We have an order from army observation posts along the coast and the desert border. They need a fixed-wing camera drone that takes off and lands vertically, because the posts have a level clearing but no runway. It should stay up two hours on patrol and have four minutes of hovering in hand per flight. Payload is 3 kg. That includes the camera turret they already use: 1.2 kg, a 110 mm ball, base 96 mm across, held by four M4 screws on a 64 mm circle, running on 12 V.

Keep it under 40 kg ready to fly and within 4.2 m span, which is what their shelters take. It travels in a van, so no piece may be longer than 2.1 m with the rotors off. Two people should put it together in half an hour with hand tools. It must stand 3.8 g in the air and a 3 g landing. It will sit in full sun at 45 °C. If control is lost, whatever drives it forward has to stop by itself, and people must be able to work around it without anything starting up.

We'll build 30 a year. We're a small airframe shop, good with flat sheet, bonding and light machining. We have no laminating room, and at this number nothing can depend on press dies. Show me the layout, how each piece gets made, and an honest list of what still needs testing.

# The design

**1. Loads that follow from the brief**

My dry budget is 27 kg with the turret, though a first sum of the pieces comes nearer 28.6 kg. Petrol adds 3 kg and the remaining payload 1.8 kg, so I size for 33 kg, or 324 N.
- Hover: 81 N per rotor.
- Flight at 3.8 g: 33 × 9.81 × 3.8 / 2 = 615 N per wing. The panel's own weight relieves about 100 N, so I use 520 N, acting 700 mm from the root.
- Landing at 3 g: the rear feet carry about two thirds of 972 N; I take 670 N.

**2. Lift and cruise get separate power**

Tilting the lift rotors forward would save a propeller, but cruise would then run on cells. At a lift-to-drag ratio of 9 and 26 m/s, cruise takes 324/9 × 26 / 0.6 = 1.6 kW. Two hours is 3.2 kWh, or 18 kg of cells at 180 Wh/kg. That replaces 6.5 kg of engine, exhaust and petrol and takes the aircraft past 40 kg. So a 70 cc petrol twin drives a 22 x 10 inch pusher, and four electric rotors only lift.

Each 27 inch rotor gives 130 N, 520 N in all: 1.6 times the weight, and still 1.3 times at 40 kg. Full thrust needs about 5 N m, which is 78 A at 0.064 N m/A. The controller is rated for 80 A. The motor gives 4 N m continuously and 5 N m at peak, so full thrust is for short bursts, and has to be shown on a stand.

**3. Two booms carry both rotors and tail**

A nose propeller would blow exhaust over the camera. A pusher blocks a single tail boom. Two booms 860 mm apart pass the propeller and hold a rotor at each corner of the lift rectangle. An inverted V-tail closes them with two panels and two servos, where fins and a tailplane need three surfaces.

The rotor pairs are 1,345 mm apart. The rear discs then clear the propeller by about 35 mm and the tail's leading edge by 27 mm. The wing spar stands at y 672, halfway between the pairs, so hover and wing lift share one balance point.

The boom is 25 × 40 × 1.2 aluminium box. One front rotor at full thrust bends it with 130 × 0.64 = 83 N m. With the rear rotor pulling too, about 76 N m reaches the first 17 mm cable hole in the top wall, between the boom's two clamps. The section modulus there is about 980 mm³, giving 78 MPa, or about twice that at the hole's edge, against a yield of about 240; fatigue has to be worked out.

**4. Wings that slide off**

A one-piece wing breaks the 2.1 m limit. Each panel slides onto a 30 × 2 tube and a 16 × 1.5 tube of 7075, and one thumb screw locks it. At the pod's frame the main tube sees 520 × 0.85 = 442 N m over 1,155 mm³, or 383 MPa against a yield of about 500.

Outboard, 15 × 3 caps on a 6 mm plywood web take over. Lift spread evenly gives 213 N m at the joiner's end, about 120 MPa in the caps. The web carries 520 × 1,110/1,504 = 384 N of shear there, and a rib's slot leaves 24 mm of its depth: 1.5 × 384 / (24 × 6) = 4 MPa. Birch plywood bears about 9 MPa, and a 3 mm web would already see 8. Skins are 0.5 mm aluminium, since film over ribs would carry no twist. A strip inside the nose closes the seam.

**5. Holding a thin-walled boom**

Two U-clamps hold each boom under a printed pylon. With only the front rotor pulling, the rear clamp must hold 130 × 648/178 = 473 N. Tightening directly on a 1.2 mm wall would dent it. The screws therefore pull up on spacers and a steel bar. A squeezed rubber pad presses the boom up through a 3 mm saddle that loads its side walls. I estimate 850 N, and 500 N at the worst tolerances; both are still to be tested. The latter is only 6% over the need before the rubber relaxes, so a stronger pad must be designed.

**6. Pod and engine wall**

The pod curves both ways, so folding can't make it and dies are ruled out. Two vacuum-formed PPSU shells, 1.5 mm, meet at a seam; PPSU bears petrol and heat. Plywood frames and bulkheads inside carry the loads.

Inside the pod, everything hot stays behind an 8 mm plywood firewall faced with aluminium. The silencers hang outside, under the wing roots. Two belly scoops feed the cylinders. The 4 litre tank lifts out through the hatch.

**7. Standing on the ground**

The turret is half sunk in the belly, which leaves 42 mm under its ball. The front legs are rigid printed blades. The rear pair are 40 × 4 leaf springs: 335 N × 71 mm = 23.8 N m, or 267 MPa across the lower bolt hole. The hole's edge sees nearly twice that, close to 7075's yield of about 500.

**8. Control surfaces**

At 32 m/s and full deflection, with a hinge-moment coefficient of 0.3, an aileron needs 627 Pa × 0.73 m × (0.068 m)² × 0.3 = 0.6 N m. Its servo gives 0.8 continuous and 2.4 peak. A ruddervator, worked the same way, needs about 0.2 N m and has 0.36 and 1.08. A printed aileron half grows about 1.7 mm in the sun, so each surface has 3 mm free at its ends.

**9. Power, leads and safety**

Two 6S 16 Ah packs in series give 44 V. At two thirds overall efficiency, hovering takes 4.6 kW, or 105 A. A separate pack runs the avionics. Leads run through wing, pylon and boom; keyed plugs mate as the pieces go together. Ignition is live only while the port switch is on and the autopilot holds it on. The starboard switch and the autopilot together arm the lift rotors. An angle sensor under each motor lets its controller park the rotor along the boom.

**Making, at 30 a year**
- Pod shells, hatch, chine straps: vacuum-formed, then trimmed; shells and hatch painted white outside. Both shells open toward the seam.
- Frames, bulkheads, ribs, webs: laser-cut plywood that slots together and sets its own positions.
- Wing and tail skins: laser-cut aluminium, nose bent on the brake, the rest rolled.
- Winglets, control surfaces, pylons, tail fittings, front legs, root plates, ducts, brackets and small fittings: printed PA12, the larger ones hollow or pocketed, with ways out for the powder.
- Booms, joiners, sleeves, tail spars, caps, stringers, leg tee, nut bars, vent pipe, pins: stock sections cut to length, and drilled where needed.
- Clamps and motor plates: milled aluminium; posts, standoffs and hub washers turned.
- Rear leaves, heat shields, baffle, nose strips: aluminium, cut and bent; controller plates, firewall face, frame doublers and clamp saddles cut flat.
- Pads and soles: cut from sheet. Power board: printed circuit, made to order.
- Bought: engine, motors, rotors, controllers, five servos, packs, tank, autopilot, radio, turret.

**Assembly and service**
1. Slot and bond the pod's skeleton, then bond it into the lower shell.
2. Fit legs, turret and silencer posts while the pod is open.
3. Add root plates, sleeves and ducts, and bond on the upper shell.
4. Fit the tank through the hatch and the engine from below.
5. Build each wing on its spar and close it with the upper skin.
6. In the field: wings on and locked, booms clamped, tail on, packs in, hatch shut, rotors last.

**Check against the brief**
- Span 4.2 m: met, 3.67 m over the winglets.
- Longest piece 2.1 m: met, 1.91 m for a boom with its motors.
- 40 kg: about 33 kg by estimate; to be weighed.
- 3 kg payload, turret included: missed. The weight is in the 33 kg above, and the turret has its four screws and 12 V, but the other 1.8 kg has no mount yet; it needs a shelf near the balance point, whose place, clear of the tank's way out, has to be worked out.
- Four minutes' hover: 80% of 16 Ah at 105 A gives 7 minutes; to be tested.
- Two hours: 3 kg of petrol at about 1.2 kg/h gives 2.5 hours; to be tested.
- 3.8 g: joiner, caps and spar web hold on paper; the web, the glued joints and the skins need a static test. A broken web drops the aircraft, so it has twice the thickness that would just do.
- 3 g landing: not shown. The leaves come close to yield as drawn; thicker ones need a new sum for the wider stance, touchdown on one foot and fatigue; front legs and firewall need a drop test.
- 45 °C: growth is allowed for in the control surfaces. Ducts, isolators, propeller and throttle servo need temperatures from a ground run, and the packs from four minutes' hover after a day in the sun inside the pod. Such packs commonly stop at 60 °C, only 15 K above that air, and hovering warms them further, so the shells and hatch are painted white, which takes up about a quarter of the sun's heat where black would take up over nine tenths. Bare white PPSU would turn brittle in the sun. Wings, tail and booms are still black over glue and printed PA12; they must turn white too, and their joints be tested hot.
- Coast and desert: not shown. Bare 7075 and plywood need sealing against salt, and the belly's air grille a sand filter; the model has neither.
- Stop on lost control, no surprise start: provided by the two interlocks; to be proved on the ground.
- Half an hour: 33 screws and two thumb screws; to be timed.
- 30 a year without dies or laminating: met.

**Weak spots**
- The static margin is only about 8 to 11% by estimate, and only with the rotors parked. It must be recalculated for a rotor that fails to park, and the tail enlarged if need be.
- The feet stand close together, so it needs level ground. Some 324 × 0.1 / 1.7 = 19 N on a wing tip tips it over, so both pairs must stand wider, the rear on thicker leaves; the width has to be worked out.
- The propeller's tips pass 76 mm above the ground. They can throw stones at the crew, so all legs must be longer; the height has to be worked out.
- The legs cut into the camera's view, and longer ones will reach deeper into it. We must ask the posts what view they need, then move turret or legs to suit.

The model below still lacks the wider, longer legs with thicker rear leaves, the payload shelf, the stronger clamp pads, white paint on wings, tail and booms, the sealing against salt and the sand filter. All of these hold up its release.

design.py (build123d, millimetres) builds the pieces and their assembly, and ends with product, the parts list, where each made piece names the folder of its shop programs. Part 1 of 5:

FILE: design.py
"""Twin-boom VTOL camera drone: four lift rotors, a petrol pusher and an inverted V-tail.

x runs along the span toward the port wing, y aft from the front rotors, z up from the feet.
"""

import math
from bisect import bisect
from collections import defaultdict, namedtuple
from functools import cache

from build123d import *


# ---- Throughout
BOND = 0.15  # glue line
SEAM = 0.15  # half the gap between two shells
PLAY = 0.2  # slots and printed seats
RIB, PLY, THICK_PLY = 3, 4, 6  # birch plywood
PILOT, SMALL_PILOT = 2.2, 1.7  # for tapping screws 2.9 and 2.2
CLEAR = {3: 3.4, 4: 4.5, 5: 5.5, 6: 6.6}  # clearance holes
INSERT_DEPTH, EDGE = 8, 0.5  # EDGE: chamfers and lead-ins
FLAT_WASHERS, ANCHORS = {4: (9, 4.3, 0, 0.8), 5: (10, 5.3, 0, 1), 6: (12, 6.4, 0, 1.6)}, {3: (12, 5), 5: (16, 7)}
LOCK_NUTS = {3: (5.5, 2.4, 5, 4), 6: (10, 5.2, 9.4, 7)}  # across and high: the hexagon, then the collar
BUSH_LENGTH, DOWEL = 4, 12
FUEL_BARB, AIR_BARB = (13, 3.6, 4.4, 2.2), (10, 2.4, 3, 1.4)  # length, stem, crest, bore: for hoses of 3 and 2 bore

NOSE_Z, CHINE_RISE, POD_WALL = 232, (280, 560), 1.5  # the chine, where the two shells meet, rises from the nose to the wing
LEAN = {1: 0.08, -1: 0.15}  # of back and belly at the chine
POD = [  # y, half width, belly, back, fullness of belly and of back, width of the shoulder, depth of the waist under it
    (88, 9, 223, 241, 2, 2, 0, 0), (104, 28, 208, 262, 2.1, 2, 0, 0), (145, 58, 183, 298, 2.2, 2, 0, 0), (215, 95, 158, 343, 2.3, 2.1, 0, 0),
    (305, 130, 137, 386, 2.3, 2.15, 0, 0), (410, 157, 119, 420, 2.4, 2.25, 2, 0), (520, 171, 104, 441, 2.6, 2.4, 19, 8),
    (635, 177, 99, 453, 3, 2.55, 28, 42), (740, 182, 112, 463, 3.2, 2.7, 28, 56), (830, 188, 143, 470, 3.2, 2.85, 24, 62),
    (900, 193, 188, 471, 3, 2.95, 17, 60), (950, 180, 230, 457, 2.8, 2.95, 8, 46), (982, 118, 258, 416, 2.7, 2.8, 2, 24)]
POD_ENDS, NOSE_Y, POD_END_Y = (85, 992), 90, {1: 978, -1: 950}  # where its lines would close; where the shells end
SHOULDER_Y, SHOULDER_RISE, SHOULDER_BAND, WAIST = (400, 760), 76, 50, (-16, 70)  # the waist draws in between these depths under the chine
BLEND, BLEND_SLOPE, BLEND_END_X = (46, 36, 30), 0.1, 70  # ahead of the wing's root, behind it, over and under it; the slope at which it runs out
ENGINE_WAY, NOSE_BUSH = (256, 12), 20  # under the engine: width, corner radius; the bush's length
PROBE_D, PROBE_BORE, PROBE_Y, PROBE_TIP = 6, 2, 5, (3.8, 6)
PROBE_HUB, PROBE_COLLAR, PROBE_PORT_X, PROBE_SCREW = (10, 29), (15, 8), 2.6, (104, 15)  # hub, collar: diameter, length; screw: y, its head under the axis
STATIC_HOLES, STATIC_JACKET = (30, 0.8), (3.2, 4.6)  # four holes: behind the tip, diameter; the ring passage from them
CHINE_STRAP, CHINE_STRAP_AT, CHINE_STRAP_SLOPE = (1.5, 350, 38), (342, 246), 7.5  # a straight band inside the seam: its size; y, z of its middle
HATCH_Y, HATCH_Z, SILL_SLOPE = 640, 354, 6  # the hatch's rear corners; its sill falls toward the nose
RAIL_Y, RAIL, RAIL_WALL, HATCH_SCREW_Y, HATCH_SCREW_UP = (318, 632), (-12, 17), 5, (340, 605), 11.5  # RAIL: its edges, up the skin from the sill
SEAL_UP, SEAL, SEAL_REBATE = (1.5, 6.5), 2, 1.2  # foam tape, squeezed by a third
INLET_X, INLET_Y, INLET_SLOT = (92, 104, 116), 505, (7, 90)  # a grille lets air into the equipment bay
SWITCH_AT = (515, 308)  # y, z: the ignition's switch, to port
AERIAL_AT, FILLER_AT = (-45, 530), (750, 380)  # x, y; y, z
VENT_AT, VENT_PIPE, VENT_Z = (46, 646), (4, 0.5, 56), 85  # the tank's vent lies along the arch bulkhead, and ends clear of the belly
DRAINS, DRAIN_D, LIMBER_X, LIMBER_D = [(0, 560), (0, 610), (84, 610), (-84, 610)], 6, (-88, 0, 88), 10  # at each bay's low point
AERIAL_HOLE, VENT_HOLE, SWITCH_HOLE, FILLER_HOLE, KEEPER_HOLE = 6.5, 4.2, 6.2, 12.2, 8

# ---- Frames in the pod
FRAME_X, FRAME_Y, DECK_Z, TRAY_Z = 72, 205, 236, 306
BULKHEADS = {"nose": (285, PLY, 205), "front": (410, PLY, 219), "middle": (570, PLY, 175), "arch": (638, THICK_PLY, 215)}  # y, thickness, height of the halving joint
FIREWALL_Y, FIREWALL, FIREWALL_FACE = 829, 2 * PLY, 0.5  # two plies, glued, and faced with aluminium
ENGINE_WALL = FIREWALL_Y + FIREWALL + FIREWALL_FACE
FIREWALL_TABS, DECK_TABS, TAB = (190, 285), (330, 490), 24
FRAME_WINDOWS = [((234, 274), (202, 226)), ((378, 400), (170, 222)), ((458, 552), (145, 222)), ((584, 628), (190, 292)),
                 ((655, 812), (190, 236))]  # y, z
FRAME_DOUBLER = (76, 56, 1)  # aluminium on both faces, round the main sleeve
FRAME_OUT, HORN_Z, ARCH_NOTCH = FRAME_X + PLY, {"nose": 256, "front": 312}, (114, 426)  # notch: width and top; the tank's elbows pass it
DECK = [(54, 160), (76, 200), (94, 250), (116, 335), (118, 420), (146, 460), (146, 568)]  # half width, y
DECK_WAYS = [(-34, 474), (-6, 474)]  # cable holes
TRAY_HALF, TRAY_WINDOW = 124, (112, 710)  # window: width, front edge
CABLE_WAY, GROMMET = 17, (14, 20, 1.2)  # grommet: bore, outside, lip
IGNITION_WAY, THROTTLE_WAY, FIREWALL_HOLE, FIREWALL_GROMMET = (140, 388), (0, 236), 9, (6, 12, 1.2)  # shut round their leads with sealant

# ---- Legs
LEG = [(6, 147, 272, 124, 12), (190, 66, 205, 185, 25)]  # z, x, leading edge, chord, thickness
LEG_FLARE, LEG_RIM = (24, 22, 17, 34), 2  # the root spreads onto the belly ahead, behind and to each side, from so far down the blade
LEG_WALL, LEG_ROOT_Z, TONGUE_Y, TONGUE = 1.8, 125, (298, 362), 12
LEG_SCREW_Y, LEG_SOCKET, LEG_SOCKET_Z, LEG_BOLT_Z = (308, 352), (80, 3), 176, 186  # socket: length, wall
# The rear leg is a pair of leaf springs under the firewall, which give 15 mm in a landing at 3 g
LEAF, LEAF_Y, LEAF_R, FOOT_X, TOE_X, TOE_R = (40, 4), 864, 44, 76, 95, 16
FOOT, FOOT_SEAT, FOOT_HOLE, FOOT_SINK, FOOT_WASHER = (38, 32, 20), 5.6, 6.4, 13, 14.6
LEG_TEE, TEE_Z, TEE_BOLT_X, TEE_BOLT_Z = (80, 50, 6), (165, 221), 26, (178, 208)  # tee: flange, stem, wall

WING_Z, ROOT_X, TIP_X, ROOT_CHORD, TIP_CHORD, DROOP = 280, 226, 1730, 340, 240, 0.8  # each wing falls toward its tip
SPAR_Y, SPAR_SHARE, WING_THICKNESS, WING_CAMBER, SKIN = 672, 0.3, 0.14, 0.02, 0.5
LAP = 0.03  # the share of the chord that a nose strip laps under both skins
CAP, CAP_LENGTH, REAR_SPAR_Y = (15, 3), 1479, 772
WEB_Y = SPAR_Y - (THICK_PLY - RIB) / 2  # the web stands a little forward, so that its doubler ends flush with the caps
STRINGER, STRINGER_X, STRINGER_SHARE = (8, 1), (448, 1348), 0.475  # an angle halves the upper skin's panel between the spars
ROOT_FACE, ROOT_PLATE, ROOT_PLATE_END = ROOT_X - PLAY, 8, 890  # a plate closes each root of the pod
WINGLET = [  # x, rise, cant, leading edge, chord, thickness
    (1755, 2, 12, 603, 236, 0.135), (1778, 10, 32, 614, 224, 0.13), (1797, 26, 52, 638, 202, 0.12),
    (1810, 50, 66, 672, 172, 0.11), (1821, 78, 70, 712, 136, 0.1), (1830, 106, 72, 758, 94, 0.08)]
SHELL, WINGLET_EDGE = 1.2, 0.7  # wall of printed fairings; half their trailing edge
WINGLET_SCREWS = [(1723, 655), (1723, 715)]
JOINER_Z, SLEEVE_WALL, SADDLE = 283, 1, (50, 30, 9)  # saddle: length, height, its end ahead of the joiner's axis
JOINERS = {"main": (700, 30, 2, 623), "rear": (805, 16, 1.5, 446)}  # y, diameter, wall, end of its sleeve
PLUG_Y, PLUG_Z, PLUG_SIZE, PLUG_NOSE, PLUG_DEPTH, PLUG_LEAD_IN = 756, 286, (66, 18), 8, 14, 1.2
LOCK_Y, LOCK_SEAT_X, LOCK_BOSS, LOCK_SCREW = 605, 176, 14, 65
RIB_X = [ROOT_X, 414, 443, 620, 800, 975, 1160, 1350, 1530, 1712]
AILERON_X = (RIB_X[5] + RIB, RIB_X[7], RIB_X[9])  # inner end, middle hinge, outer end
AILERON_HINGE, AILERON_SERVO_X, AILERON_RANGE = (790, 283.5), 1420, 20  # y, and z before the droop

# ---- Control surfaces and their servos
COVE, END_WALL, SURFACE_WALL, PEG_LENGTH = 5, 4, 0.9, 8
MIDDLE_GAP, END_GAP = 1, 3  # the middle hinge locates a surface; each half grows 1.7 mm in the sun
HINGE_D, BUSH_D, PIN_GRIP, PIN_STOP_D = 3, 6, 6, 12  # both halves of each hinge are bushed
ARM_THICK, HORN_THICK, BALL_WIDTH, LINK_SHANK, POCKET_SHIFT, COVER_WALL, COVER_HOLE, RING = 3, 4, 7, 22, -4.5, 1.4, CLEAR[3], 5
# From the ears, the case stands up and down along the shaft, which lies at axis from its end; the arm's underside is at seat.
Servo = namedtuple("Servo", "name case ears holes axis up down seat arm post screw pilot torque")
STANDARD = Servo("Servo", (40.4, 20), (54.5, 2.5), (49.5, 10), 10.1, 10, 26.7, 13.5, 25, (8, 9), 2.9, PILOT, 2)
SLIM = Servo("Slim servo", (30, 10), (42, 2), (36, 0), 7.5, 7, 24, 10.5, 20, (5.4, 9), 2.2, SMALL_PILOT, 0.9)
# run: from the servo's shaft to the hinge; peg and vent: their place behind the hinge, then their size
Rig = namedtuple("Rig", "hinge x servo horn run rod pocket cover screws lug peg vent")
AILERON = Rig(AILERON_HINGE, AILERON_SERVO_X, STANDARD, 30, 75, 50, (49, 60), (72, 74), (61, 44), 7, (22, 16, 4), (12, 6))
LINK = math.hypot(AILERON.run, AILERON.horn - STANDARD.arm)  # the throttle's is the same

BOOM_X, BOOM_TOP, BOOM, BOOM_WALL, BOOM_R, BOOM_Y = 430, 245, (25, 40), 1.2, 2.5, (-32, 1862)
BOOM_Z = BOOM_TOP - BOOM[1] / 2
ROTOR_Y = (0, 1345)
ROTOR_ANGLE = {(1, 0): 33, (-1, 0): -27, (1, 1): -38, (-1, 1): 100}  # side, station
MOTOR_D, MOTOR_HEIGHT, MOTOR_PCD = 88, 44, 50
PLATE_D, PLATE, PLATE_LIP, PLATE_SCREW_Y, PLATE_BORE, PLATE_SINK, ACCESS_D = 68, 8, 1.5, 18, 16, 9, 10
ROTOR_HUB, ROTOR_PCD, WASHER, HUB_BORE = (36, 13), 23, 3, 10.2
ROTOR_BLADE = [(10, 26, 0.4, 0), (45, 32, 0.2, 12), (85, 54, 0.1, 20), (135, 62, 0.08, 15), (200, 54, 0.07, 10),
               (270, 39, 0.07, 8), (320, 23, 0.07, 6), (343, 7, 0.1, 6)]  # radius, chord, thickness, pitch angle
CRUSH_SLEEVE, CRUSH_HOLE = (10, 6), 10.1  # outside, bore
ESC, ESC_AT, ESC_SCREWS, ESC_PLATE = (16, 84, 34), (21.5, 38), 40, 3  # ESC_AT: inboard of the motor, and toward the wing
SUPPLY_HOLE = 46  # from the motor toward the wing: the controller's three leads hang in a loop from here
PYLON_Y, PYLON_WIDTH, TOWER_Y, WELL_Y = (622, 850), 32, (682, 818), (722, 790)
CLAMP_Y, CLAMP_WIDTH, CLAMP_WALL, CLAMP_EAR, CLAMP_SCREW_X, CLAMP_GAP = (648, 826), 16, 3, (27, 5), 21.5, 0.5
# A clamp's screws draw its ears onto two spacers and a steel bar that lies across the pylon, so their preload stays in metal. The pad, squeezed
# by a quarter, is of 60 Shore A; it holds the boom to the pylon through a saddle, which leads its force into the tube's side walls
NUT_BAR, CLAMP_SPACER, PYLON_EAR, CLAMP_PAD, PAD_SQUEEZE, CLAMP_SADDLE = (54, 10, 5), (8, 4.3, 6), (58, 22), (20, 4), 0.9, (24, 3)
NUT_BAR_Z, CLAMP_DEPTH = BOOM_TOP - CLAMP_GAP + CLAMP_SPACER[2], BOOM[1] + CLAMP_SADDLE[1] + CLAMP_PAD[1] - PAD_SQUEEZE
# An encoder under each motor's shaft lets its controller park the rotor along the boom in wing-borne flight
ENCODER, ENCODER_MAGNET, ENCODER_WAY, SHAFT_END = (15.9, 5), (6, 2.5), (3, 3), 1  # way: diameter, height in the plate
BOOM_PIN_Y, BOOM_WAY_Y = 690, (740, 772)
BOOM_PLUG_Z = BOOM_TOP + PLUG_DEPTH

# ---- Tail: NACA 0013
TAIL_Y, TAIL_CHORD, TAIL_THICKNESS, TAIL_SLOPE, TAIL_FOOT_Z, APEX_R = 1715, 140, 0.13, 45, 250, 10.5
PANEL_MID, PANEL_HALF = 300, 255  # along the panel from the boom
TAIL_SKIN = 0.3
TAIL_SPAR_Y, TAIL_SPAR_D, TAIL_SPAR_SEAT, TAIL_REAR_SPAR_Y, TAIL_RIB_X, TAIL_WAY_Y = 1736, 10, 24, 1799, 85, 1768
TAIL_HINGE, TAIL_RANGE, HINGE_SEAT, TAIL_SPAR_WALL, TAIL_WINDOW = (1812, 0), 25, 10, 1.5, (38, 7)
RUDDERVATOR = Rig(TAIL_HINGE, -POCKET_SHIFT, SLIM, 24, 51.5, 25, (43, 46), (64, 56), (55, 32), 5.5, (17, 10, 3), (8, 4))
TAIL_PIN_END, TAIL_PLUG = PANEL_MID + 5, (10, 8, 6)  # plug: body, nose, its face above the boom
SOCKET_Y, SOCKET_WIDTH, SOCKET_Z, SOCKET_SCREW_Y = (1708, BOOM_Y[1]), 30, (235, 255), (1735, 1835)
SOCKET_FLARE, TAIL_PEG_Y, TAIL_PEG = (1.4, 4), 1800, (6, 13, 5)  # peg: diameter, length, point; they meet the boom before the plugs do

# ---- Engine, behind the firewall
THRUST_Z, ISOLATOR, ISOLATOR_D, ISOLATOR_THREADS, STANDOFF, STANDOFF_D = 355, 15, 20, (6, 10), 20, 12
SHIELD, BAFFLE_WALL = 1, 2
ENGINE_Y = ENGINE_WALL + ISOLATOR + STANDOFF + BAFFLE_WALL
BAFFLE_Y = ENGINE_Y - BAFFLE_WALL
ENGINE_LUGS, ENGINE_PLATE, LUG_D, PORT_X, PORT_Z, PORT_SCREWS = (56, 68), 5, 15, 60, -34, 32
CYLINDER_Y, CRANKCASE, CRANK_NOSE = {1: 45, -1: 33}, (29, 66), (16, 84)  # the cylinders are staggered; case and nose: radius, end
FINS, FIN, HEAD_X = ((44, 48), (85, 60), 9), 1.6, (89, 103)  # first and last fin: x, size; the gaps between them
HUB_Y, HUB_PCD, PROP_HUB, PROP_ANGLE = 112, 29, (50, 22), 17
STARTER_CONE, CONE_RIM, CONE_SEAT, CONE_COUNTERBORE = (46, 16, 34), 8, 4, 10  # base, tip, length: it takes a ground starter's cup
PROP_BLADE = [(14, 36, 0.5, 0), (45, 34, 0.38, 22), (85, 43, 0.2, 25), (140, 46, 0.14, 16), (200, 38, 0.12, 11.5),
              (255, 24, 0.11, 9), (279, 9, 0.15, 8)]
THROTTLE_AT, THROTTLE_X, THROTTLE_LEAN, THROTTLE_RANGE, BRACKET_BOSS = (55, -52), 22, 10, 37.5, 5
PLUG_CAP_X, PLUG_BOOT, BOOT_RISE, SENSOR_AT = 114, 28, 20, (77, 27)  # the boots point forward and up
CARB, REED_Z, FUEL_NIPPLE = (34, -66), -36, (66, -61)  # carburettor: width, mouth
INTAKE, INTAKE_STUB, FILTER_LAP = (24, 30, 42), 12, 8  # hose: bore, outside, length
# A silencer lies fore and aft under each wing root, on two posts from the frames; the flexible headers take up the engine's rocking
SILENCER, SILENCER_AT, INLET_UP = (55, 266), (202, 789, 206), 9
STINGER, STINGER_DOWN = (10, 22, 30, 55), 16  # diameter, run, length behind its bend, droop
HEADER_D, HEADER_R, HEADER_Z, HEADER_TURN, SLIP_JOINT = 18, 24, 250, (135, 964), 18  # HEADER_TURN: x, y
INLET_STUB, STUB_BAND = (21, 13), (9, 0.8)  # a slit stub: diameter, length; the band that draws it onto the header: width, thickness
CLIP_Y, CLIP_R, CLIP_WIDTH, CLIP_TAB, CLIP_SCREW = (725, 790), 31, 14, 2, 37
POST_D, POST_THREAD, POST_DRILLED = 12, 13, 16
SHIELD_LENGTH, SHIELD_DOWN, SHIELD_UP, SHIELD_OUT, SHIELD_CORNER = 270, 47, 1, 10, 6  # about the silencer's axis; its curl's centre lies SHIELD_UP higher
BAFFLE_FOOT, BAFFLE_LIP = 310, 11  # the baffle plate is clamped to the engine and carries only itself
BAFFLE_X, BAFFLE_Z, BAFFLE, AIR_WINDOW = (40, 104), 386, 66, ((44, 98), (327, 379))  # it keeps the air between the fins
# A scoop under each side of the belly leads ram air up the firewall to a cylinder
SCOOP, SCOOP_Y = [(60, 104), (116, 130), (116, 157), (60, 131)], 806  # x, z
DUCT = [*SCOOP[:2], (116, 290), (104, 321), (104, 383), (40, 383), (40, 321), (60, 290)]
DUCT_R, DUCT_TURN, DUCT_EARS, DUCT_SEAL = 8, 24, [(122, 272), (110, 350), (54, 205)], (4, 4)  # seal: width, thickness
DUCT_DEPTH = ISOLATOR + STANDOFF - 0.7 * DUCT_SEAL[1]  # the baffle plate squeezes the seal by 30%
IGNITION_AT, IGNITION = (70, 420), (58, 38, 24)
TANK, TANK_Y, TANK_R, TANK_STRAP_Y = (200, 234, 100), 578, 22, (614, 770)  # it slides into the rear strap; the front one is drawn tight
FITTING_Y, FITTING, TANK_CAP, TANK_CAP_Y = 632, (10, 8), (40, 5), 692  # three elbows on the tank: diameter, and their barbs' height over it
FILLER = (18, 12, 12)  # flange, thread, its length

# ---- Equipment
TURRET_Y, TURRET_Z, TURRET_R, TURRET_PCD, TURRET_BASE, CHEEK_X = 425, 97, 55, 64, (96, 32), 36  # under the belly, behind the front legs
TURRET_SPACER, TURRET_THREAD = (7, 35, 8), 12  # spacer: across its flats, length, stud
TURRET_TOP = DECK_Z - TURRET_SPACER[1]
PAD, LIFT_PACK, PACK_Y, AVIONICS_PACK, PACK_STRAP_Y = 6, (76, 190, 65), 248, (59, 165, 58), (265, 386, 428)
STRAP, PACK_R, TANK_PAD = (20, 1.5), 5, 2
BOARD, BOARD_AT, BOARD_HOLES, BOARD_R, BOARD_POST = (128, 96, 1.6), (78, 514), (120, 88), 3, 8
AUTOPILOT, AUTOPILOT_AT = (44, 76, 22), (-18, 526)
LIFT_SWITCH, LIFT_SWITCH_AT, SOCKET_HIGH = (68, 76, 26), (-98, 524), 4
FEED_X, FEED_Z, FEED_PITCH = 109, 259, 6  # four lift leads run aft to each wing
RADIO, RADIO_Z = (56, 84, 20), 178  # on the middle bulkhead; it is reached through the turret's opening
GNSS, GNSS_AT, SHELF = (48, 16), (0, 606, 428), (2, 16)  # close under the hatch, above all packs; shelf: thickness, flange
AIR_SENSOR, AIR_SENSOR_AT, AIR_PORT_X, AVIONICS_Y = (26, 30, 14), (0, 212), 6, 279
FLANGE = (12, 2)  # the mounting ears of bought boxes

BASE = (Align.CENTER, Align.CENTER, Align.MIN)
CUT, KEEP = Mode.SUBTRACT, Mode.INTERSECT
X, Y, Z = Vector(1, 0, 0), Vector(0, 1, 0), Vector(0, 0, 1)
FAR = 2500


# ---------------------------------------------------------------- Features
def around(middle, size):
    return middle - size / 2, middle + size / 2


def corners(width, length, middle=(0, 0)):
    return [(x, y) for x in around(middle[0], width) for y in around(middle[1], length)]


def bolt_circle(pcd):
    return corners(pcd / math.sqrt(2), pcd / math.sqrt(2))


def across(y):
    """The sketch plane (x, z) at station y; it faces forward."""
    return Plane.XZ.offset(-y)


def facing(point, normal):
    return Plane(point, z_dir=normal).location


def block(xs, ys, zs, mode=Mode.ADD):
    with Locations(tuple(sum(r) / 2 for r in (xs, ys, zs))):
        Box(*(abs(r[1] - r[0]) for r in (xs, ys, zs)), mode=mode)


def rod(start, way, length, d, mode=Mode.ADD):
    with Locations(facing(start, way)):
        Cylinder(d / 2, length, align=BASE, mode=mode)


def seat(start, way, depth, d):
    """A hole with a lead-in."""
    rod(start, way, depth, d, CUT)
    with Locations(facing(start, way)):
        Cone(d / 2 + EDGE, d / 2 - EDGE, 2 * EDGE, align=BASE, mode=CUT)


def barb(start, way, size):
    """A hose nipple, without its bore."""
    length, stem, crest, _ = size
    rod(start, way, length - crest, stem)
    with Locations(facing(Vector(start) + way * (length - crest), way)):
        Cone(crest / 2, stem / 2 - 0.2, crest, align=BASE)


def patch(us, vs, radius=0, mode=Mode.SUBTRACT):
    """A rectangle between limits, in the open sketch."""
    with Locations((sum(us) / 2, sum(vs) / 2)):
        size = abs(us[1] - us[0]), abs(vs[1] - vs[0])
        RectangleRounded(*size, radius, mode=mode) if radius else Rectangle(*size, mode=mode)


def holes(points, d):
    with Locations(*points):
        Circle(d / 2, mode=CUT)


def curve(points):
    return Edge.make_spline([Vector(p) for p in points], parameters=list(range(len(points))))


def outline(*runs):
    """A closed wire: a spline through each run of points, and straight lines from one run to the next."""
    edges = []
    for run, following in zip(runs, runs[1:] + runs[:1]):
        if len(run) > 1:
            edges.append(curve(run) if len(run) > 2 else Edge.make_line(*run))
        if (Vector(run[-1]) - Vector(following[0])).length > 1e-6:
            edges.append(Edge.make_line(run[-1], following[0]))
    return Wire(edges)


def lofted(*runs):
    """A solid through runs of sections that needn't be flat, but for the first and the last; a run of two is ruled."""
    sides = [face for run in runs for face in Shell.make_loft(run, ruled=len(run) == 2).faces()]
    return Solid(Shell([Face(runs[0][0]), *sides, Face(runs[-1][-1])])).fix()


def steps(first, last, count):
    return [first + (last - first) * k / count for k in range(count + 1)]


def mirrored(part):
    with BuildPart() as twin:
        add(part)
        mirror(about=Plane.YZ, mode=Mode.REPLACE)
    return twin.part


# ---------------------------------------------------------------- The pod's form
def ease(value, first, last):
    """0 up to first, 1 from last on, and a smooth step between."""
    t = min(max((value - first) / (last - first), 0), 1)
    return t * t * (3 - 2 * t)


def chine(y):
    return NOSE_Z + (WING_Z - NOSE_Z) * ease(y, *CHINE_RISE)


def pod_angle(y):
    """A measure along the pod that spreads its round ends out."""
    return math.acos(1 - 2 * (y - POD_ENDS[0]) / (POD_ENDS[1] - POD_ENDS[0]))


@cache
def pod_row(y):
    """The row at any station, on fair curves through the given ones."""
    knots, last = [pod_angle(row[0]) for row in POD], len(POD) - 1
    k = min(max(bisect(knots, pod_angle(y)), 1), last)
    step = knots[k] - knots[k - 1]
    t = (pod_angle(y) - knots[k - 1]) / step

    def rates(i):
        a, b = max(i - 1, 0), min(i + 1, last)
        return [(q - p) * step / (knots[b] - knots[a]) for p, q in zip(POD[a], POD[b])]

    return [a + (b - a) * ease(t, 0, 1) + t * (1 - t) * (p * (1 - t) - q * t) for a, b, p, q in zip(POD[k - 1], POD[k], rates(k - 1), rates(k))][1:]


def pod_depth(y, side):
    """From the chine to the back (side 1) or the belly (side -1), and that half's fullness."""
    _, belly, back, below, above, *_ = pod_row(y)
    return (back - chine(y), above) if side > 0 else (chine(y) - belly, below)


def flank(y, z, side):
    """The pod's half width at a height. The shoulder swells out of the back over the wing's root, and the waist draws in under it."""
    half, *_, shoulder, waist = pod_row(y)
    (depth, n), rise = pod_depth(y, side), side * (z - chine(y))
    if side > 0:
        ledge = SHOULDER_RISE * ease(y, *SHOULDER_Y)
        half += shoulder * (1 - ease(rise, ledge, ledge + SHOULDER_BAND))
    else:
        half += shoulder - waist * (ease(rise, *WAIST) - ease(0, *WAIST))
    return (half - LEAN[side] * rise) * (1 - min(abs(rise) / depth, 1) ** n) ** (1 / n)


def skin_x(y, z, depth=0.0, side=None):
    """The same, at a depth under the skin."""
    x, aft, up = (flank(y + dy, z + dz, side or (1 if z >= chine(y) else -1)) for dy, dz in ((0, 0), (0.1, 0), (0, 0.1)))
    return x - depth * math.hypot(1, (aft - x) / 0.1, (up - x) / 0.1)


def arch(y, side):
    """Points over the back or under the belly, from just past one chine to just past the other."""
    (depth, n), quarter = pod_depth(y, side), []
    for angle in steps(-math.pi / 40, math.pi / 2, 21):
        c, s = math.cos(angle), math.sin(angle)
        z = chine(y) + side * depth * s * (abs(c) ** n + abs(s) ** n) ** (-1 / n)
        quarter.append(Vector(flank(y, z, side) * (c > 1e-6), y, z))
    return quarter + [handed(p, -1) for p in quarter[-2::-1]]


def inset_arch(y, side, wall):
    """An arch, moved in by a wall measured square to the surface."""
    points, aft, moved = arch(y, side), arch(y + 0.1, side), []
    for k, p in enumerate(points):
        tangent = (points[min(k + 1, len(points) - 1)] - points[max(k - 1, 0)]).normalized()
        normal = Vector(tangent.Z, 0, -tangent.X) * side
        moved.append(p - normal * wall * math.hypot(1, (aft[k] - p).dot(normal) / 0.1))
    return moved


@cache
def pod_body(side, wall=0.0):
    """Half of the pod, or with a wall the room in it; a skirt runs on past the chine."""
    sections, first = [], POD[0][0] if wall < 2 else POD[1][0]
    for angle in steps(pod_angle(first), pod_angle(POD[-1][0]), 44):
        points = inset_arch(POD_ENDS[0] + (POD_ENDS[1] - POD_ENDS[0]) * (1 - math.cos(angle)) / 2, side, wall)
        sections.append(outline(points, *([p + Vector(math.copysign(1, p.X), 0, -6 * side)] for p in (points[-1], points[0]))))
    return Solid.make_loft(sections)


@cache
def root_blend(wall, side=0):
    """From the port wing's root into the flank: the root's section swells until it lies in the pod's skin, and then dives in."""
    def swollen(share):
        nose, level, chord, thickness, camber = wing_foil(ROOT_X)
        ahead, behind, over = (size * share for size in BLEND)
        length, deep = chord + ahead + behind, thickness * chord + 2 * over
        foil, end = (nose - ahead, level, length, deep / length, camber * chord / length), 1 - wall / ((3.5 if side else 1.4) * deep)
        upper, lower = (foil_side(foil, k, wall, end, edge=SKIN + SEAM + 2 * wall * (k == -side)) for k in (1, -1))  # the other half's room runs on past the chine
        return upper[::-1] + lower[1:]

    root, run_out = ROOT_FACE + wall / 2, 2 * BLEND[2] * BLEND_SLOPE
    gaps, sections = [root - skin_x(y, z, wall) for y, z in swollen(0)], []
    for s in steps(0, 7 / 6, 7):
        rise = lambda gap: gap * max(1 - s, 0) ** 2 + run_out * s * (1 - s)
        sections.append(outline([(skin_x(y, z, wall) + rise(gap), y, z) for (y, z), gap in zip(swollen(s * s), gaps)]))
    inner = outline(at_x(BLEND_END_X, swollen(s * s)))
    return lofted(sections, [sections[-1], inner])


def parting(side, gap):
    """All that lies further than a gap above the chine, or below it."""
    (first, last), low, high = CHINE_RISE, NOSE_Z + side * gap, WING_Z + side * gap
    with BuildPart() as beyond:
        with BuildSketch(Plane.YZ):
            with BuildLine():
                Bezier(*zip(steps(first, last, 3), (low, low, high, high)))
                Polyline((last, high), (FAR, high), (FAR, side * FAR), (0, side * FAR), (0, low), (first, low))
            make_face()
        extrude(amount=2 * ROOT_X, both=True)
    return beyond.part


@cache
def pod_hull(side, wall=0.0):
    with BuildPart() as hull:
        add(pod_body(side, wall))
        add(root_blend(wall, side))
        add(mirrored(root_blend(wall, side)))
    return hull.part


@cache
def pod_face(side, wall):
    return pod_body(side, wall).faces().sort_by(SortBy.AREA)[-1]


def on_pod(start, way, wall=0.0, side=1):
    """Where a line from inside meets the back or belly (its inner face, with the wall), and the outward normal there."""
    start, way = Vector(start), Vector(way).normalized()
    point, normal = max(pod_face(side, wall).find_intersection_points(Axis(start, way)), key=lambda hit: hit[0].dot(way))
    return point, normal * math.copysign(1, normal.dot(way))


def keel(x, y):
    """How low a frame may go, leaving the glue line."""
    point, normal = on_pod((x, y, NOSE_Z), -Z, POD_WALL, -1)
    return point.Z - BOND / normal.Z


def lining(*stations, gap=BOND):
    """The two halves of the outline, as (x, z), that fits inside the shells at all these stations."""
    level, runs = chine(stations[0]), []
    half = min(skin_x(y, level, POD_WALL + gap, side) for y in stations for side in (1, -1))
    for side in (1, -1):
        arches = [inset_arch(y, side, POD_WALL + gap)[2:-2] for y in stations]
        points = [min(((p.X, p.Z) for p in row), key=lambda p: math.hypot(p[0], p[1] - level)) for row in zip(*arches)]
        runs.append([(half, level), *points, (-half, level)][::side])
    return runs


SILL = Plane((0, HATCH_Y, HATCH_Z), X, Z.rotate(Axis.X, SILL_SLOPE))


def sill_z(y):
    return HATCH_Z + (y - HATCH_Y) * math.tan(math.radians(SILL_SLOPE))


@cache
def sill_frame(y, angle=90):
    """On the skin's inner face, where a line from the middle of the sill, at an angle from straight ahead, meets it: x runs up the skin, y out."""
    point, normal = on_pod((0, y, sill_z(y)), (-SILL.y_dir).rotate(Axis((0, 0, 0), SILL.z_dir), angle), POD_WALL)
    along = SILL.z_dir.cross(normal)
    return Plane(point, normal.cross(along), along)


@cache
def by_sill(station, up, wall=POD_WALL):
    """So far up the skin from a station of the sill: point and outward normal."""
    frame = sill_frame(*station)
    return on_pod(frame.origin + frame.x_dir * up, frame.y_dir, wall)


def hatch_seats(wall=0.0):
    """The hatch's screws, one at the front and then those to port: point and outward normal."""
    seats = [by_sill(station, HATCH_SCREW_UP, 0.0) for station in ((RAIL_Y[0], 0), *((y,) for y in HATCH_SCREW_Y))]
    return [(point - normal * wall, normal) for point, normal in seats]


def hatch_screws(wall=0.0):
    seats = hatch_seats(wall)
    return seats + [(handed(point, -1), handed(normal, -1)) for point, normal in seats[1:]]


def handed(vector, side):
    x, y, z = Vector(vector)
    return Vector(side * x, y, z)


def switch_seat(side):
    return on_pod((0, *SWITCH_AT), X * side)


def filler_seat():
    return on_pod((0, *FILLER_AT), -X)


def flank_holes():
    """Point, outward normal and diameter."""
    return [*((*switch_seat(side), SWITCH_HOLE) for side in (1, -1)), (*filler_seat(), FILLER_HOLE)]


def belly_holes():
    """Drilled straight up: x, y and diameter."""
    return [(*VENT_AT, VENT_HOLE), *((x, y, DRAIN_D) for x, y in DRAINS)]


def aerial_seat():
    return on_pod((*AERIAL_AT, NOSE_Z), -Z, side=-1)


def sleeve_d(joiner):
    return JOINERS[joiner][1] + PLAY + 2 * SLEEVE_WALL


# ---------------------------------------------------------------- Aerofoils
def drop(x):
    return (x - ROOT_X) * math.tan(math.radians(DROOP))


def level_foil(x):
    """Leading edge, height, chord, thickness and camber at a station of the wing, before it droops."""
    chord = ROOT_CHORD + (TIP_CHORD - ROOT_CHORD) * (x - ROOT_X) / (TIP_X - ROOT_X)
    return SPAR_Y - SPAR_SHARE * chord, WING_Z, chord, WING_THICKNESS, WING_CAMBER


def wing_foil(x):
    nose, level, *shape = level_foil(x)
    return nose, level - drop(x), *shape


def aileron_hinge(x):
    return AILERON_HINGE[0], AILERON_HINGE[1] - drop(x)


def aileron_place(side):
    """An aileron and its servo are drawn level; this turns them down onto the wing."""
    x, z = side * AILERON_X[0], AILERON_HINGE[1]
    return Pos(x, 0, z - drop(AILERON_X[0])) * Rot(0, side * DROOP, 0) * Pos(-x, 0, -z)


def stringer_point(x, ahead=0):
    """On the stringer's glued face, from its corner forward."""
    foil = wing_foil(x)
    return Vector(x, *foil_point(foil, STRINGER_SHARE - ahead / foil[2], 1, SKIN + BOND))


def tail_foil(x=0):
    return TAIL_Y, 0, TAIL_CHORD, TAIL_THICKNESS, 0


def foil_point(foil, u, side, inset=0.0, edge=SKIN + SEAM):
    """(y, z) at the share u of the chord on a NACA four-digit section with a blunt trailing edge."""
    nose, level, chord, thickness, camber = foil

    def rise(u):
        half = 5 * thickness * (0.2969 * u ** 0.5 - 0.126 * u - 0.3516 * u ** 2 + 0.2843 * u ** 3 - 0.1036 * u ** 4)
        middle = camber * (u * (0.8 - u) / 0.16 if u < 0.4 else (0.2 + 0.8 * u - u * u) / 0.36)
        return chord * (middle + side * half) + side * edge * u

    slope = math.atan2(side * (rise(u + 1e-6) - rise(u)), 1e-6 * chord) if u else math.pi / 2
    return nose + u * chord + inset * math.sin(slope), level + rise(u) - side * inset * math.cos(slope)


def foil_side(foil, side, inset=0.0, end=1.0, **edge):
    return [foil_point(foil, end * (1 - math.cos(a)), side, inset, **edge) for a in steps(0, math.pi / 2, 18)]


def foil_loop(foil, inset=0.0, end=1.0, **edge):
    """From the trailing edge over the top, round the nose and back underneath."""
    return foil_side(foil, 1, inset, end, **edge)[::-1] + foil_side(foil, -1, inset, end, **edge)[1:]


def height(foil, y, side, inset=0.0):
    u = (y - foil[0]) / foil[2]
    return foil_point(foil, u + (y - foil_point(foil, u, side, inset)[0]) / foil[2], side, inset)[1]


def at_x(x, points):
    return [(x, y, z) for y, z in points]


def foil_solid(foil_at, xs, inset=0.0, end=1.0):
    return Solid.make_loft([outline(at_x(x, foil_loop(foil_at(x), inset, end))) for x in xs], ruled=True)


def skin_solid(foil_at, xs, side, skin=SKIN):
    """One skin, from nose to trailing edge; it stops half a glue line short of the chord plane."""
    sections = []
    for x in xs:
        outer, inner = (foil_side(foil_at(x), side, inset) for inset in (0, skin))
        for run in (outer, inner):
            run[0] = (run[0][0], run[0][1] + side * BOND / 2)
        inner[-1] = (outer[-1][0], inner[-1][1])
        sections.append(outline(at_x(x, outer), at_x(x, inner[::-1])))
    return Solid.make_loft(sections, ruled=True)


def nose_strip(foil_at, xs, skin=SKIN):
    """It laps under the seam between two skins, and closes their torsion box."""
    def run(x, inset):
        over, under = (foil_side(foil_at(x), side, inset, LAP) for side in (1, -1))
        return at_x(x, over[::-1] + under[1:])

    return Solid.make_loft([outline(run(x, skin + BOND), run(x, 2 * skin + BOND)[::-1]) for x in xs], ruled=True)


def rib_blank(foil, end, lapped, skin=SKIN):
    """A rib's outline inside the skins; a lapped one is cut back for the nose strip."""
    with BuildSketch() as blank:
        add(Face(outline(foil_loop(foil, skin + BOND, end))))
        if lapped:
            outer, inner = (foil_loop(foil, inset, 1.1 * LAP) for inset in (-1, 2 * (skin + BOND)))
            add(Face(outline(outer, inner[::-1])), mode=CUT)
    return blank.sketch


def band(foil_at, xs, ys, insets):
    """A patch that follows the underside between two depths."""
    runs = lambda x: [at_x(x, [(y, height(foil_at(x), y, -1, inset)) for y in steps(*ys, 8)]) for inset in insets]
    return Solid.make_loft([outline(runs(x)[0], runs(x)[1][::-1]) for x in xs], ruled=True)


def cap_face(x, side):
    """The outer face of a spar cap: a straight line from root to tip, a glue line under the skin."""
    ends = [side * min(side * height(wing_foil(e), y, side, SKIN + BOND) for y in around(SPAR_Y, CAP[0])) for e in (ROOT_X, TIP_X)]
    return ends[0] + (ends[1] - ends[0]) * (x - ROOT_X) / (TIP_X - ROOT_X)


def panel_place(side):
    """A tail panel's own frame: x along it, z out of its upper face, the origin at mid-span."""
    slope = math.radians(TAIL_SLOPE)
    return Pos(side * (BOOM_X - PANEL_MID * math.cos(slope)), 0, TAIL_FOOT_Z + PANEL_MID * math.sin(slope)) * Rot(0, side * TAIL_SLOPE, 0)


# ---------------------------------------------------------------- Pod shells
@cache
def pod_shell(side):
    with BuildPart() as shell:
        add(pod_hull(side))
        add(parting(side, SEAM), mode=KEEP)
        block((-FAR, FAR), (NOSE_Y, POD_END_Y[side]), (0, FAR), KEEP)
        add(pod_hull(side, POD_WALL), mode=CUT)
    return shell.part


def hatch_room(inset, mode):
    """All that lies further than inset inside the hatch's edge."""
    rear, lift = HATCH_Y - inset, inset / SILL.z_dir.Z
    with BuildSketch(Plane.YZ, mode=Mode.PRIVATE) as side_view:
        Polygon((0, sill_z(0) + lift), (rear, sill_z(rear) + lift), (rear, FAR), (0, FAR), align=None)
    extrude(side_view.sketch, amount=2 * ROOT_X, both=True, mode=mode)


def make_upper_shell():
    with BuildPart() as shell:
        add(pod_shell(1))
        hatch_room(0, CUT)
        for point, normal, d in flank_holes():
            rod(point + normal * 3, -normal, 8, d, CUT)
    return shell.part


@cache
def make_hatch():
    with BuildPart() as hatch:
        add(pod_body(1))
        hatch_room(2 * SEAM, KEEP)
        add(pod_body(1, POD_WALL), mode=CUT)
        for point, normal in hatch_screws(-3):
            rod(point, -normal, 8, CLEAR[3], CUT)
    return hatch.part


def chine_line(y, depth, spare):
    """Across the port strap at a station, from a little under its lower edge to as much over its upper, at a depth under its glued face."""
    middle = CHINE_STRAP_AT[1] + (y - CHINE_STRAP_AT[0]) * math.tan(math.radians(CHINE_STRAP_SLOPE))
    low, high = around(middle, CHINE_STRAP[2] + 2 * spare)
    sides = lambda k: (1, -1) if k == 3 else (1 if k > 3 else -1,)
    return [Vector(min(skin_x(y, z, POD_WALL + BOND + depth, side) for side in sides(k)), y, z)
            for k, z in enumerate(steps(low, chine(y), 3) + steps(chine(y), high, 3)[1:])]


@cache
def make_port_chine_strap():
    thickness, length, width = CHINE_STRAP
    sections = []
    for y in steps(*around(CHINE_STRAP_AT[0], length + 10), 24):
        outer, inner = chine_line(y, 0, 2), chine_line(y, thickness, 2)[::-1]
        sections.append(outline(outer[:4], outer[3:], inner[:4], inner[3:]))
    with BuildPart() as strap:
        add(Solid.make_loft(sections))
        with Locations((0, *CHINE_STRAP_AT)):
            Box(FAR, length, width, rotation=(CHINE_STRAP_SLOPE, 0, 0), mode=KEEP)
    return strap.part


def make_starboard_chine_strap():
    return mirrored(make_port_chine_strap())


def belly_openings():
    with BuildSketch() as openings:
        for y, d in ((TURRET_Y, 2 * TURRET_R + 10), (PROBE_SCREW[0], KEEPER_HOLE)):
            with Locations((0, y)):
                Circle(d / 2)
        for side in (1, -1):
            patch((side * (FRAME_OUT - 0.5), side * (FRAME_OUT + TONGUE + 0.7)), (TONGUE_Y[0] - 0.5, TONGUE_Y[1] + 0.5), 4.5, Mode.ADD)
            with Locations(*((side * x, INLET_Y) for x in INLET_X)):
                SlotOverall(*INLET_SLOT[::-1], rotation=90)
    return openings.sketch


def engine_way():
    """The engine goes in here from below, and its cooling air leaves."""
    with BuildSketch() as way:
        patch(around(0, ENGINE_WAY[0]), (FIREWALL_Y + FIREWALL, POD_END_Y[-1] + 2 * ENGINE_WAY[1]), ENGINE_WAY[1], Mode.ADD)
    return way.sketch


POST_Z = SILENCER_AT[2] - CLIP_SCREW


def make_lower_shell():
    with BuildPart() as shell:
        add(pod_shell(-1))
        for opening in (belly_openings(), engine_way()):
            extrude(opening, amount=WING_Z, dir=Z, mode=CUT)
        point, normal = aerial_seat()
        rod(point + normal * 3, -normal, 8, AERIAL_HOLE, CUT)
        for x, y, d in belly_holes():
            rod((x, y, 0), Z, NOSE_Z, d, CUT)
        for y in CLIP_Y:
            rod((-ROOT_X, y, POST_Z), X, 2 * ROOT_X, POST_D + 2 * BOND, CUT)
    return shell.part


def make_nose_bush():
    """Bonded between the shells' tips; the probe draws out of it forward, with both hoses on it."""
    mouth, (hub, depth), (screw_y, drop) = Vector(0, NOSE_Y, NOSE_Z), PROBE_HUB, PROBE_SCREW
    stations = [NOSE_Y + NOSE_BUSH * share * (1 + share) / 2 for share in steps(0, 1, 6)]
    with BuildPart() as bush:
        add(Solid.make_loft([outline(*[[(x, y, z) for x, z in run] for run in lining(y)]) for y in stations]))
        rod(mouth, Y, depth, hub + 6)
        seat(mouth, Y, depth, hub + PLAY)
        rod((0, screw_y, NOSE_Z), -Z, drop, PILOT, CUT)
        rod((0, screw_y, NOSE_Z - drop), -Z, 40, KEEPER_HOLE, CUT)
    return bush.part


LIP_STATIONS = [(RAIL_Y[0] - 0.5, angle) for angle in (0, 4, 8, 12.5, 17.5, 23, 29, 36, 44, 53, 62, 71, 80, 90)]
RAIL_STATIONS = [(y,) for y in steps(*RAIL_Y, 18)]
SEAL_FLOOR = BOND + SEAL_REBATE


def along_sill(stations, *faces):
    """A strip inside the skin; its section goes round by faces, each from one place up the skin to another at a depth under it."""
    def face(station, first, last, depth):
        out = sill_frame(*station).y_dir
        return [point - out * depth / out.dot(normal) for point, normal in (by_sill(station, up) for up in steps(first, last, 3))]

    return Solid.make_loft([outline(*(face(station, *row) for row in faces)) for station in stations])


def hatch_ledge(stations):
    """Bonded under the sill; what stands above it is rebated for the seal."""
    return along_sill(stations, (RAIL[0], 0, BOND), (0, RAIL[1], SEAL_FLOOR), (*RAIL[::-1], BOND + RAIL_WALL))


def insert_boss(point, normal):
    rod(point, -normal, 7, 9)
    rod(point + normal * 2, -normal, 10, 4, CUT)  # for a heat-set insert


BOSS_DEPTH = POD_WALL + 0.3


@cache
def make_port_hatch_rail():
    with BuildPart() as rail:
        add(hatch_ledge(RAIL_STATIONS))
        for point, normal in hatch_seats(BOSS_DEPTH)[1:]:
            insert_boss(point, normal)
    return rail.part


def make_starboard_hatch_rail():
    return mirrored(make_port_hatch_rail())


def make_hatch_lip():
    with BuildPart() as lip:
        add(hatch_ledge(LIP_STATIONS))
        mirror(about=Plane.YZ)
        insert_boss(*hatch_seats(BOSS_DEPTH)[0])
    return lip.part


def make_hatch_seal():
    with BuildPart() as seal:
        add(along_sill(LIP_STATIONS + RAIL_STATIONS[1:], (*SEAL_UP, SEAL_FLOOR - SEAL), (*SEAL_UP[::-1], SEAL_FLOOR)))
        mirror(about=Plane.YZ)
    return seal.part


@cache
def make_port_root_plate():
    """Bonded between the shells where they meet the wing; it carries the sleeves' ends, the socket and the wing's screw."""
    inner = ROOT_FACE - ROOT_PLATE
    with BuildPart() as plate:
        add(root_blend(POD_WALL + PLAY))
        block((inner, ROOT_FACE), (0, ROOT_PLATE_END), (0, FAR), KEEP)
        with BuildSketch(Plane.YZ.offset(inner)):
            add(Face(outline(foil_loop(wing_foil(ROOT_X), POD_WALL + BOND + 2, 0.9))))
            patch((PLUG_Y - PLUG_SIZE[0] / 2 - 2, FAR), (0, FAR))
            holes([(JOINERS["main"][0], JOINER_Z)], sleeve_d("main") + 14)
        extrude(amount=ROOT_PLATE - RIB, mode=CUT)
        rod((LOCK_SEAT_X, LOCK_Y, JOINER_Z), X, ROOT_FACE - LOCK_SEAT_X - 1, LOCK_BOSS)
        with BuildSketch(Plane.YZ.offset(ROOT_FACE - 1)):  # a pocket for the socket, with a ledge behind it
            patch(around(PLUG_Y, PLUG_SIZE[0] + 4), around(PLUG_Z, PLUG_SIZE[1] + 4), 4, Mode.ADD)
        extrude(amount=-PLUG_DEPTH - 1)
        for rim, depth in ((PLAY, PLUG_DEPTH), (-4, PLUG_DEPTH + 2)):
            with BuildSketch(Plane.YZ.offset(ROOT_FACE)):
                patch(around(PLUG_Y, PLUG_SIZE[0] + rim), around(PLUG_Z, PLUG_SIZE[1] + rim), 2, Mode.ADD)
            extrude(amount=-depth, mode=CUT)
        for name, (y, *_) in JOINERS.items():
            rod((ROOT_X, y, JOINER_Z), -X, 2 * ROOT_PLATE, sleeve_d(name) + 2 * BOND, CUT)
        rod((LOCK_SEAT_X, LOCK_Y, JOINER_Z), X, ROOT_X, CLEAR[5], CUT)
    return plate.part


def make_starboard_root_plate():
    return mirrored(make_port_root_plate())


def leg_points(row, wall=0.0):
    z, x, nose, chord, thickness = row
    nose, chord, thickness = nose + 2 * wall, chord - 8 * wall, thickness - 2.3 * wall
    return [Vector(side, y, z + wall) for y, side in foil_loop((nose, x, chord, thickness / chord, 0), edge=0.5 if wall else 1.5)]


def leg_section(row, wall=0.0):
    return outline(leg_points(row, wall))

def flared_blade():
    """The port blade runs straight from its foot, and then spreads until it lies on the belly."""
    (ahead, behind, wide, run), (z, x, nose, chord, thickness) = LEG_FLARE, LEG[1]
    foot, root = (leg_points(row) for row in LEG)
    down = Vector(LEG[0][1] - x, 0, LEG[0][0] - z).normalized()
    spread = leg_points((z, x, nose - ahead, chord + ahead + behind, thickness + 2 * wide))
    rules = []
    for low, high, outer in zip(foot, root, spread):
        corner, rim = (on_pod(start, way, side=-1)[0] + down * LEG_RIM for start, way in ((high, low - high), (outer, down)))
        rules.append((corner + (low - corner).normalized() * run, corner, rim))
    flare = [outline([a * (1 - t) ** 2 + b * 2 * t * (1 - t) + c * t * t for a, b, c in rules]) for t in steps(0, 1, 5)]
    return lofted([outline(foot), flare[0]], flare, [flare[-1], outline([p + down * (NOSE_Z - z) / down.Z for p in spread])])


@cache
def make_port_leg():
    x = FRAME_OUT + BOND + TONGUE / 2
    with BuildPart() as room:
        add(Solid.make_loft([leg_section(row, LEG_WALL) for row in LEG], ruled=True))
        block((0, FAR), (TONGUE_Y[0] - 2, TONGUE_Y[1] + 2), (LEG_ROOT_Z, FAR), CUT)
    with BuildPart() as tongue:
        with BuildSketch(Plane.XY.offset(DECK_Z)):
            patch(around(x, TONGUE), TONGUE_Y, 4, Mode.ADD)
        extrude(amount=LEG_ROOT_Z - DECK_Z)
        add(pod_body(-1, -2.5), mode=KEEP)
    with BuildPart() as leg:
        add(flared_blade())
        add(room.part, mode=CUT)
        add(pod_body(-1, -PLAY), mode=CUT)
        add(tongue.part)
        for y in LEG_SCREW_Y:
            seat((x, y, DECK_Z), -Z, INSERT_DEPTH + 3, 5)
    return leg.part


def make_starboard_leg():
    return mirrored(make_port_leg())


def make_sole():
    with BuildPart() as sole:
        extrude(Face(leg_section((0, 0, *LEG[0][2:]))), amount=LEG[0][0], dir=Z)
    return sole.part


LEG_BOLTS = around(0, (LEG_SOCKET[0] + TONGUE_Y[1] - TONGUE_Y[0]) / 2)
LEG_SOCKET_X = BOND + TONGUE + PLAY + LEG_SOCKET[1]


def make_leg_socket():
    """Bolted to the frame, which is x = 0; it takes the moment of a front leg's tongue."""
    pocket, length = LEG_SOCKET_X - LEG_SOCKET[1], TONGUE_Y[1] - TONGUE_Y[0] + 2 * PLAY
    with BuildPart() as socket:
        with BuildSketch(Plane.XY.offset(LEG_SOCKET_Z)):
            patch((0, LEG_SOCKET_X), around(0, LEG_SOCKET[0]), mode=Mode.ADD)
            patch((0, pocket), around(0, length))
        extrude(amount=DECK_Z - LEG_SOCKET_Z)
        chamfer(socket.edges().group_by(Axis.Z)[0].filter_by(lambda e: e.center().X < pocket + PLAY and abs(e.center().Y) < length / 2 + PLAY), 1)
        for y in LEG_BOLTS:
            rod((0, y, LEG_BOLT_Z), X, LEG_SOCKET_X, CLEAR[3], CUT)
    return socket.part


def make_rear_leg():
    """One leaf, about the middle of its width; x = 0 is the middle of the tee's stem."""
    (wide, thick), face, sole = LEAF, LEG_TEE[2] / 2, FOOT[2]
    with BuildPart() as leaf:
        with BuildSketch(Plane.XZ):
            patch((face, FAR), (sole, FAR), LEAF_R + thick, Mode.ADD)
            patch((face + thick, FAR), (sole + thick, FAR), LEAF_R)
            patch((0, TOE_X), (0, TEE_Z[1]), mode=KEEP)
        extrude(amount=wide / 2, both=True)
        fillet(leaf.edges().filter_by(Axis.Z).group_by(Axis.X)[-1] + leaf.edges().filter_by(Axis.X).group_by(Axis.Z)[-1], TOE_R)
        rod((FOOT_X, 0, sole), Z, thick, CLEAR[6], CUT)
        for z in TEE_BOLT_Z:
            rod((face, 0, z), X, thick, CLEAR[6], CUT)
    return leaf.part


def tee_bolts():
    return [(x, z) for x in around(0, 2 * TEE_BOLT_X) for z in TEE_BOLT_Z]


def tee_section():
    flange, stem, wall = LEG_TEE
    half = [(flange / 2, 0), (flange / 2, wall), (wall / 2, wall), (wall / 2, stem)]
    return half + [(-x, y) for x, y in half[::-1]]


def tee_holes():
    """Mouth and direction; the firewall's face is y = 0."""
    return [*(((x, 0, z), Y) for x, z in tee_bolts()), *(((-LEG_TEE[2] / 2, LEAF_Y - ENGINE_WALL, z), X) for z in TEE_BOLT_Z)]


def make_leg_tee():
    with BuildPart() as tee:
        with BuildSketch(Plane.XY.offset(TEE_Z[0])):
            Polygon(*tee_section(), align=None)
        extrude(amount=TEE_Z[1] - TEE_Z[0])
        for mouth, way in tee_holes():
            rod(mouth, way, LEG_TEE[2], CLEAR[6], CUT)
    return tee.part


# ---------------------------------------------------------------- Frames
def frame_slot(side):
    return side * (FRAME_X - PLAY / 2), side * (FRAME_OUT + PLAY / 2)


def ears(size, middle):
    """The screws of a bought box with an ear at each end of its length."""
    return around(middle, size + FLANGE[0])


def make_frame():
    bottom = [(y, keel(FRAME_OUT, y)) for y in steps(FRAME_Y, FIREWALL_Y, 48)]
    step = sum(BULKHEADS["middle"][:2]) + PLAY / 2
    with BuildPart() as frame:
        with BuildSketch(Plane.YZ):
            add(Face(outline(bottom, [(FIREWALL_Y, TRAY_Z)], [(step, TRAY_Z)], [(step, DECK_Z)], [(FRAME_Y, DECK_Z)])))
            for z in FIREWALL_TABS:
                patch((FIREWALL_Y, FIREWALL_Y + FIREWALL - 0.5), around(z, TAB), mode=Mode.ADD)
            for y in DECK_TABS:
                patch(around(y, TAB), (DECK_Z, DECK_Z + PLY - 0.5), mode=Mode.ADD)
            for y, thickness, joint in BULKHEADS.values():
                patch((y - PLAY / 2, y + thickness + PLAY / 2), (joint, FAR))
            for top, straps in ((DECK_Z, PACK_STRAP_Y), (TRAY_Z, TANK_STRAP_Y)):
                for y in straps:
                    patch(around(y, STRAP[0] + 2), (top - STRAP[1] - 1, top))
            for ys, zs in FRAME_WINDOWS:
                patch(ys, zs, 10)
            for name, (y, *_) in JOINERS.items():
                holes([(y, JOINER_Z)], sleeve_d(name) + PLAY)
            holes([(sum(TONGUE_Y) / 2 + y, LEG_BOLT_Z) for y in LEG_BOLTS], CLEAR[3])
            holes([(y, POST_Z) for y in CLIP_Y], CLEAR[4])
        extrude(amount=PLY)
    return frame.part


def make_frame_doubler():
    y = JOINERS["main"][0]
    with BuildPart() as doubler:
        with BuildSketch(Plane.YZ):
            patch(around(y, FRAME_DOUBLER[0]), (TRAY_Z - FRAME_DOUBLER[1], TRAY_Z), 8, Mode.ADD)
            holes([(y, JOINER_Z)], sleeve_d("main") + PLAY)
        extrude(amount=FRAME_DOUBLER[2])
    return doubler.part


def bulkhead_blank(name, top, gap=BOND):
    """A bulkhead's outline up to a height, slotted for the frames and recessed for the chine straps."""
    y, thickness, joint = BULKHEADS[name]
    with BuildSketch() as blank:
        add(Face(outline(*lining(y, y + thickness, gap=gap))))
        patch((-FAR, FAR), (top, FAR))
        for side in (1, -1):
            patch(frame_slot(side), (0, joint))
            if y < CHINE_STRAP_AT[0] + CHINE_STRAP[1] / 2:
                edge = [(side * p.X, p.Z) for p in chine_line(y, CHINE_STRAP[0] + BOND / 2, 1)]
                add(Face(outline(edge[:4], edge[3:], [(side * FAR, edge[-1][1])], [(side * FAR, edge[0][1])])), mode=CUT)
    return blank.sketch


def make_nose_bulkhead():
    with BuildPart() as bulkhead:
        with BuildSketch(across(BULKHEADS["nose"][0])):
            add(bulkhead_blank("nose", HORN_Z["nose"]))
            patch(around(0, DECK[2][0] + DECK[3][0] + 2), (DECK_Z, FAR))
            patch((-52, 52), (170, 222), 14)
        extrude(amount=-PLY)
    return bulkhead.part


def make_front_bulkhead():
    """It bridges the turret."""
    with BuildPart() as bulkhead:
        with BuildSketch(across(BULKHEADS["front"][0])):
            add(bulkhead_blank("front", HORN_Z["front"]))
            patch(around(0, 2 * DECK[3][0] + 6), (DECK_Z, FAR))
            patch(around(0, 2 * FRAME_OUT + PLAY), (0, TURRET_TOP + 2))
            for side in (1, -1):
                patch((side * 92, side * 120), (186, 220), 12)
        extrude(amount=-PLY)
    return bulkhead.part


def radio_screws():
    return [(x, RADIO_Z) for x in ears(RADIO[1], 0)]


def make_middle_bulkhead():
    """Shut below the deck: it dams the tank's bay off from the equipment."""
    with BuildPart() as bulkhead:
        with BuildSketch(across(BULKHEADS["middle"][0])):
            add(bulkhead_blank("middle", TRAY_Z))
            patch((-60, 60), (DECK_Z + 6, 292), 12)
            for side in (1, -1):
                patch((side * 82, side * FAR), (DECK_Z + 6, FAR), 10)
            holes(radio_screws(), CLEAR[3])
        extrude(amount=-PLY)
    return bulkhead.part


def make_arch_bulkhead():
    with BuildPart() as bulkhead:
        with BuildSketch(across(BULKHEADS["arch"][0])):
            add(bulkhead_blank("arch", FAR - 1, BOND / 2))
            patch(around(0, TANK[0] + 8), (TRAY_Z - 30, TRAY_Z + PLY + TANK_PAD + TANK[2] + 4), TANK_R)
            patch(around(0, ARCH_NOTCH[0]), (TRAY_Z, ARCH_NOTCH[1]), 6)
            patch(around(0, 2 * TRAY_HALF + 1), (TRAY_Z - PLAY, TRAY_Z + PLY + PLAY))
            patch((-58, 58), (130, 230), 16)
            patch((-60, 60), (DECK_Z + 10, TRAY_Z), 10)
            for side in (1, -1):
                patch((side * 100, side * 162), (253, 292), 6)
                patch((side * 90, side * 124), (176, 230), 14)
            holes([(x, keel(x, BULKHEADS["arch"][0])) for x in LIMBER_X], LIMBER_D)
        extrude(amount=-THICK_PLY)
    return bulkhead.part


def throttle_servo_at():
    """The throttle servo's shaft, in the plane of its ears."""
    lean = math.radians(THROTTLE_LEAN)
    return Vector(THROTTLE_X - STANDARD.seat, ENGINE_Y + THROTTLE_AT[0] - LINK * math.cos(lean), THRUST_Z + THROTTLE_AT[1] - LINK * math.sin(lean))


def bracket_screws():
    at = throttle_servo_at()
    return [(at.X - STANDARD.down - 6, z) for z in around(at.Z - servo_mid(STANDARD), 22)]


@cache
def firewall_blank():
    """It reaches into both wing roots, and has no opening but for screws, two leads and the fuel hose."""
    with BuildPart() as root:
        add(root_blend(POD_WALL + BOND))
        block((0, FAR), (ENGINE_WALL, FAR), (0, FAR), KEEP)
    with BuildSketch() as ear:
        add(across(ENGINE_WALL).to_local_coords(root.faces().filter_by(Plane.XZ).sort_by(Axis.Y)[0]))
        patch((0, ROOT_FACE - ROOT_PLATE - BOND), (0, FAR), mode=KEEP)
        mirror(about=Plane.YZ)
    with BuildSketch() as blank:
        add(Face(outline(*lining(FIREWALL_Y, ENGINE_WALL, gap=2 * BOND))))
        add(ear.sketch)
        holes(corners(*ENGINE_LUGS, (0, THRUST_Z)), CLEAR[5])
        holes(tee_bolts(), CLEAR[6])
        holes(firewall_ways(), FIREWALL_HOLE)
        holes(firewall_pilots(), PILOT)
    return blank.sketch


def make_firewall():
    with BuildPart() as firewall:
        with BuildSketch(across(FIREWALL_Y)):
            add(firewall_blank())
            for side in (1, -1):
                for z in FIREWALL_TABS:
                    patch(frame_slot(side), around(z, TAB + PLAY))
        extrude(amount=-PLY)
    return firewall.part
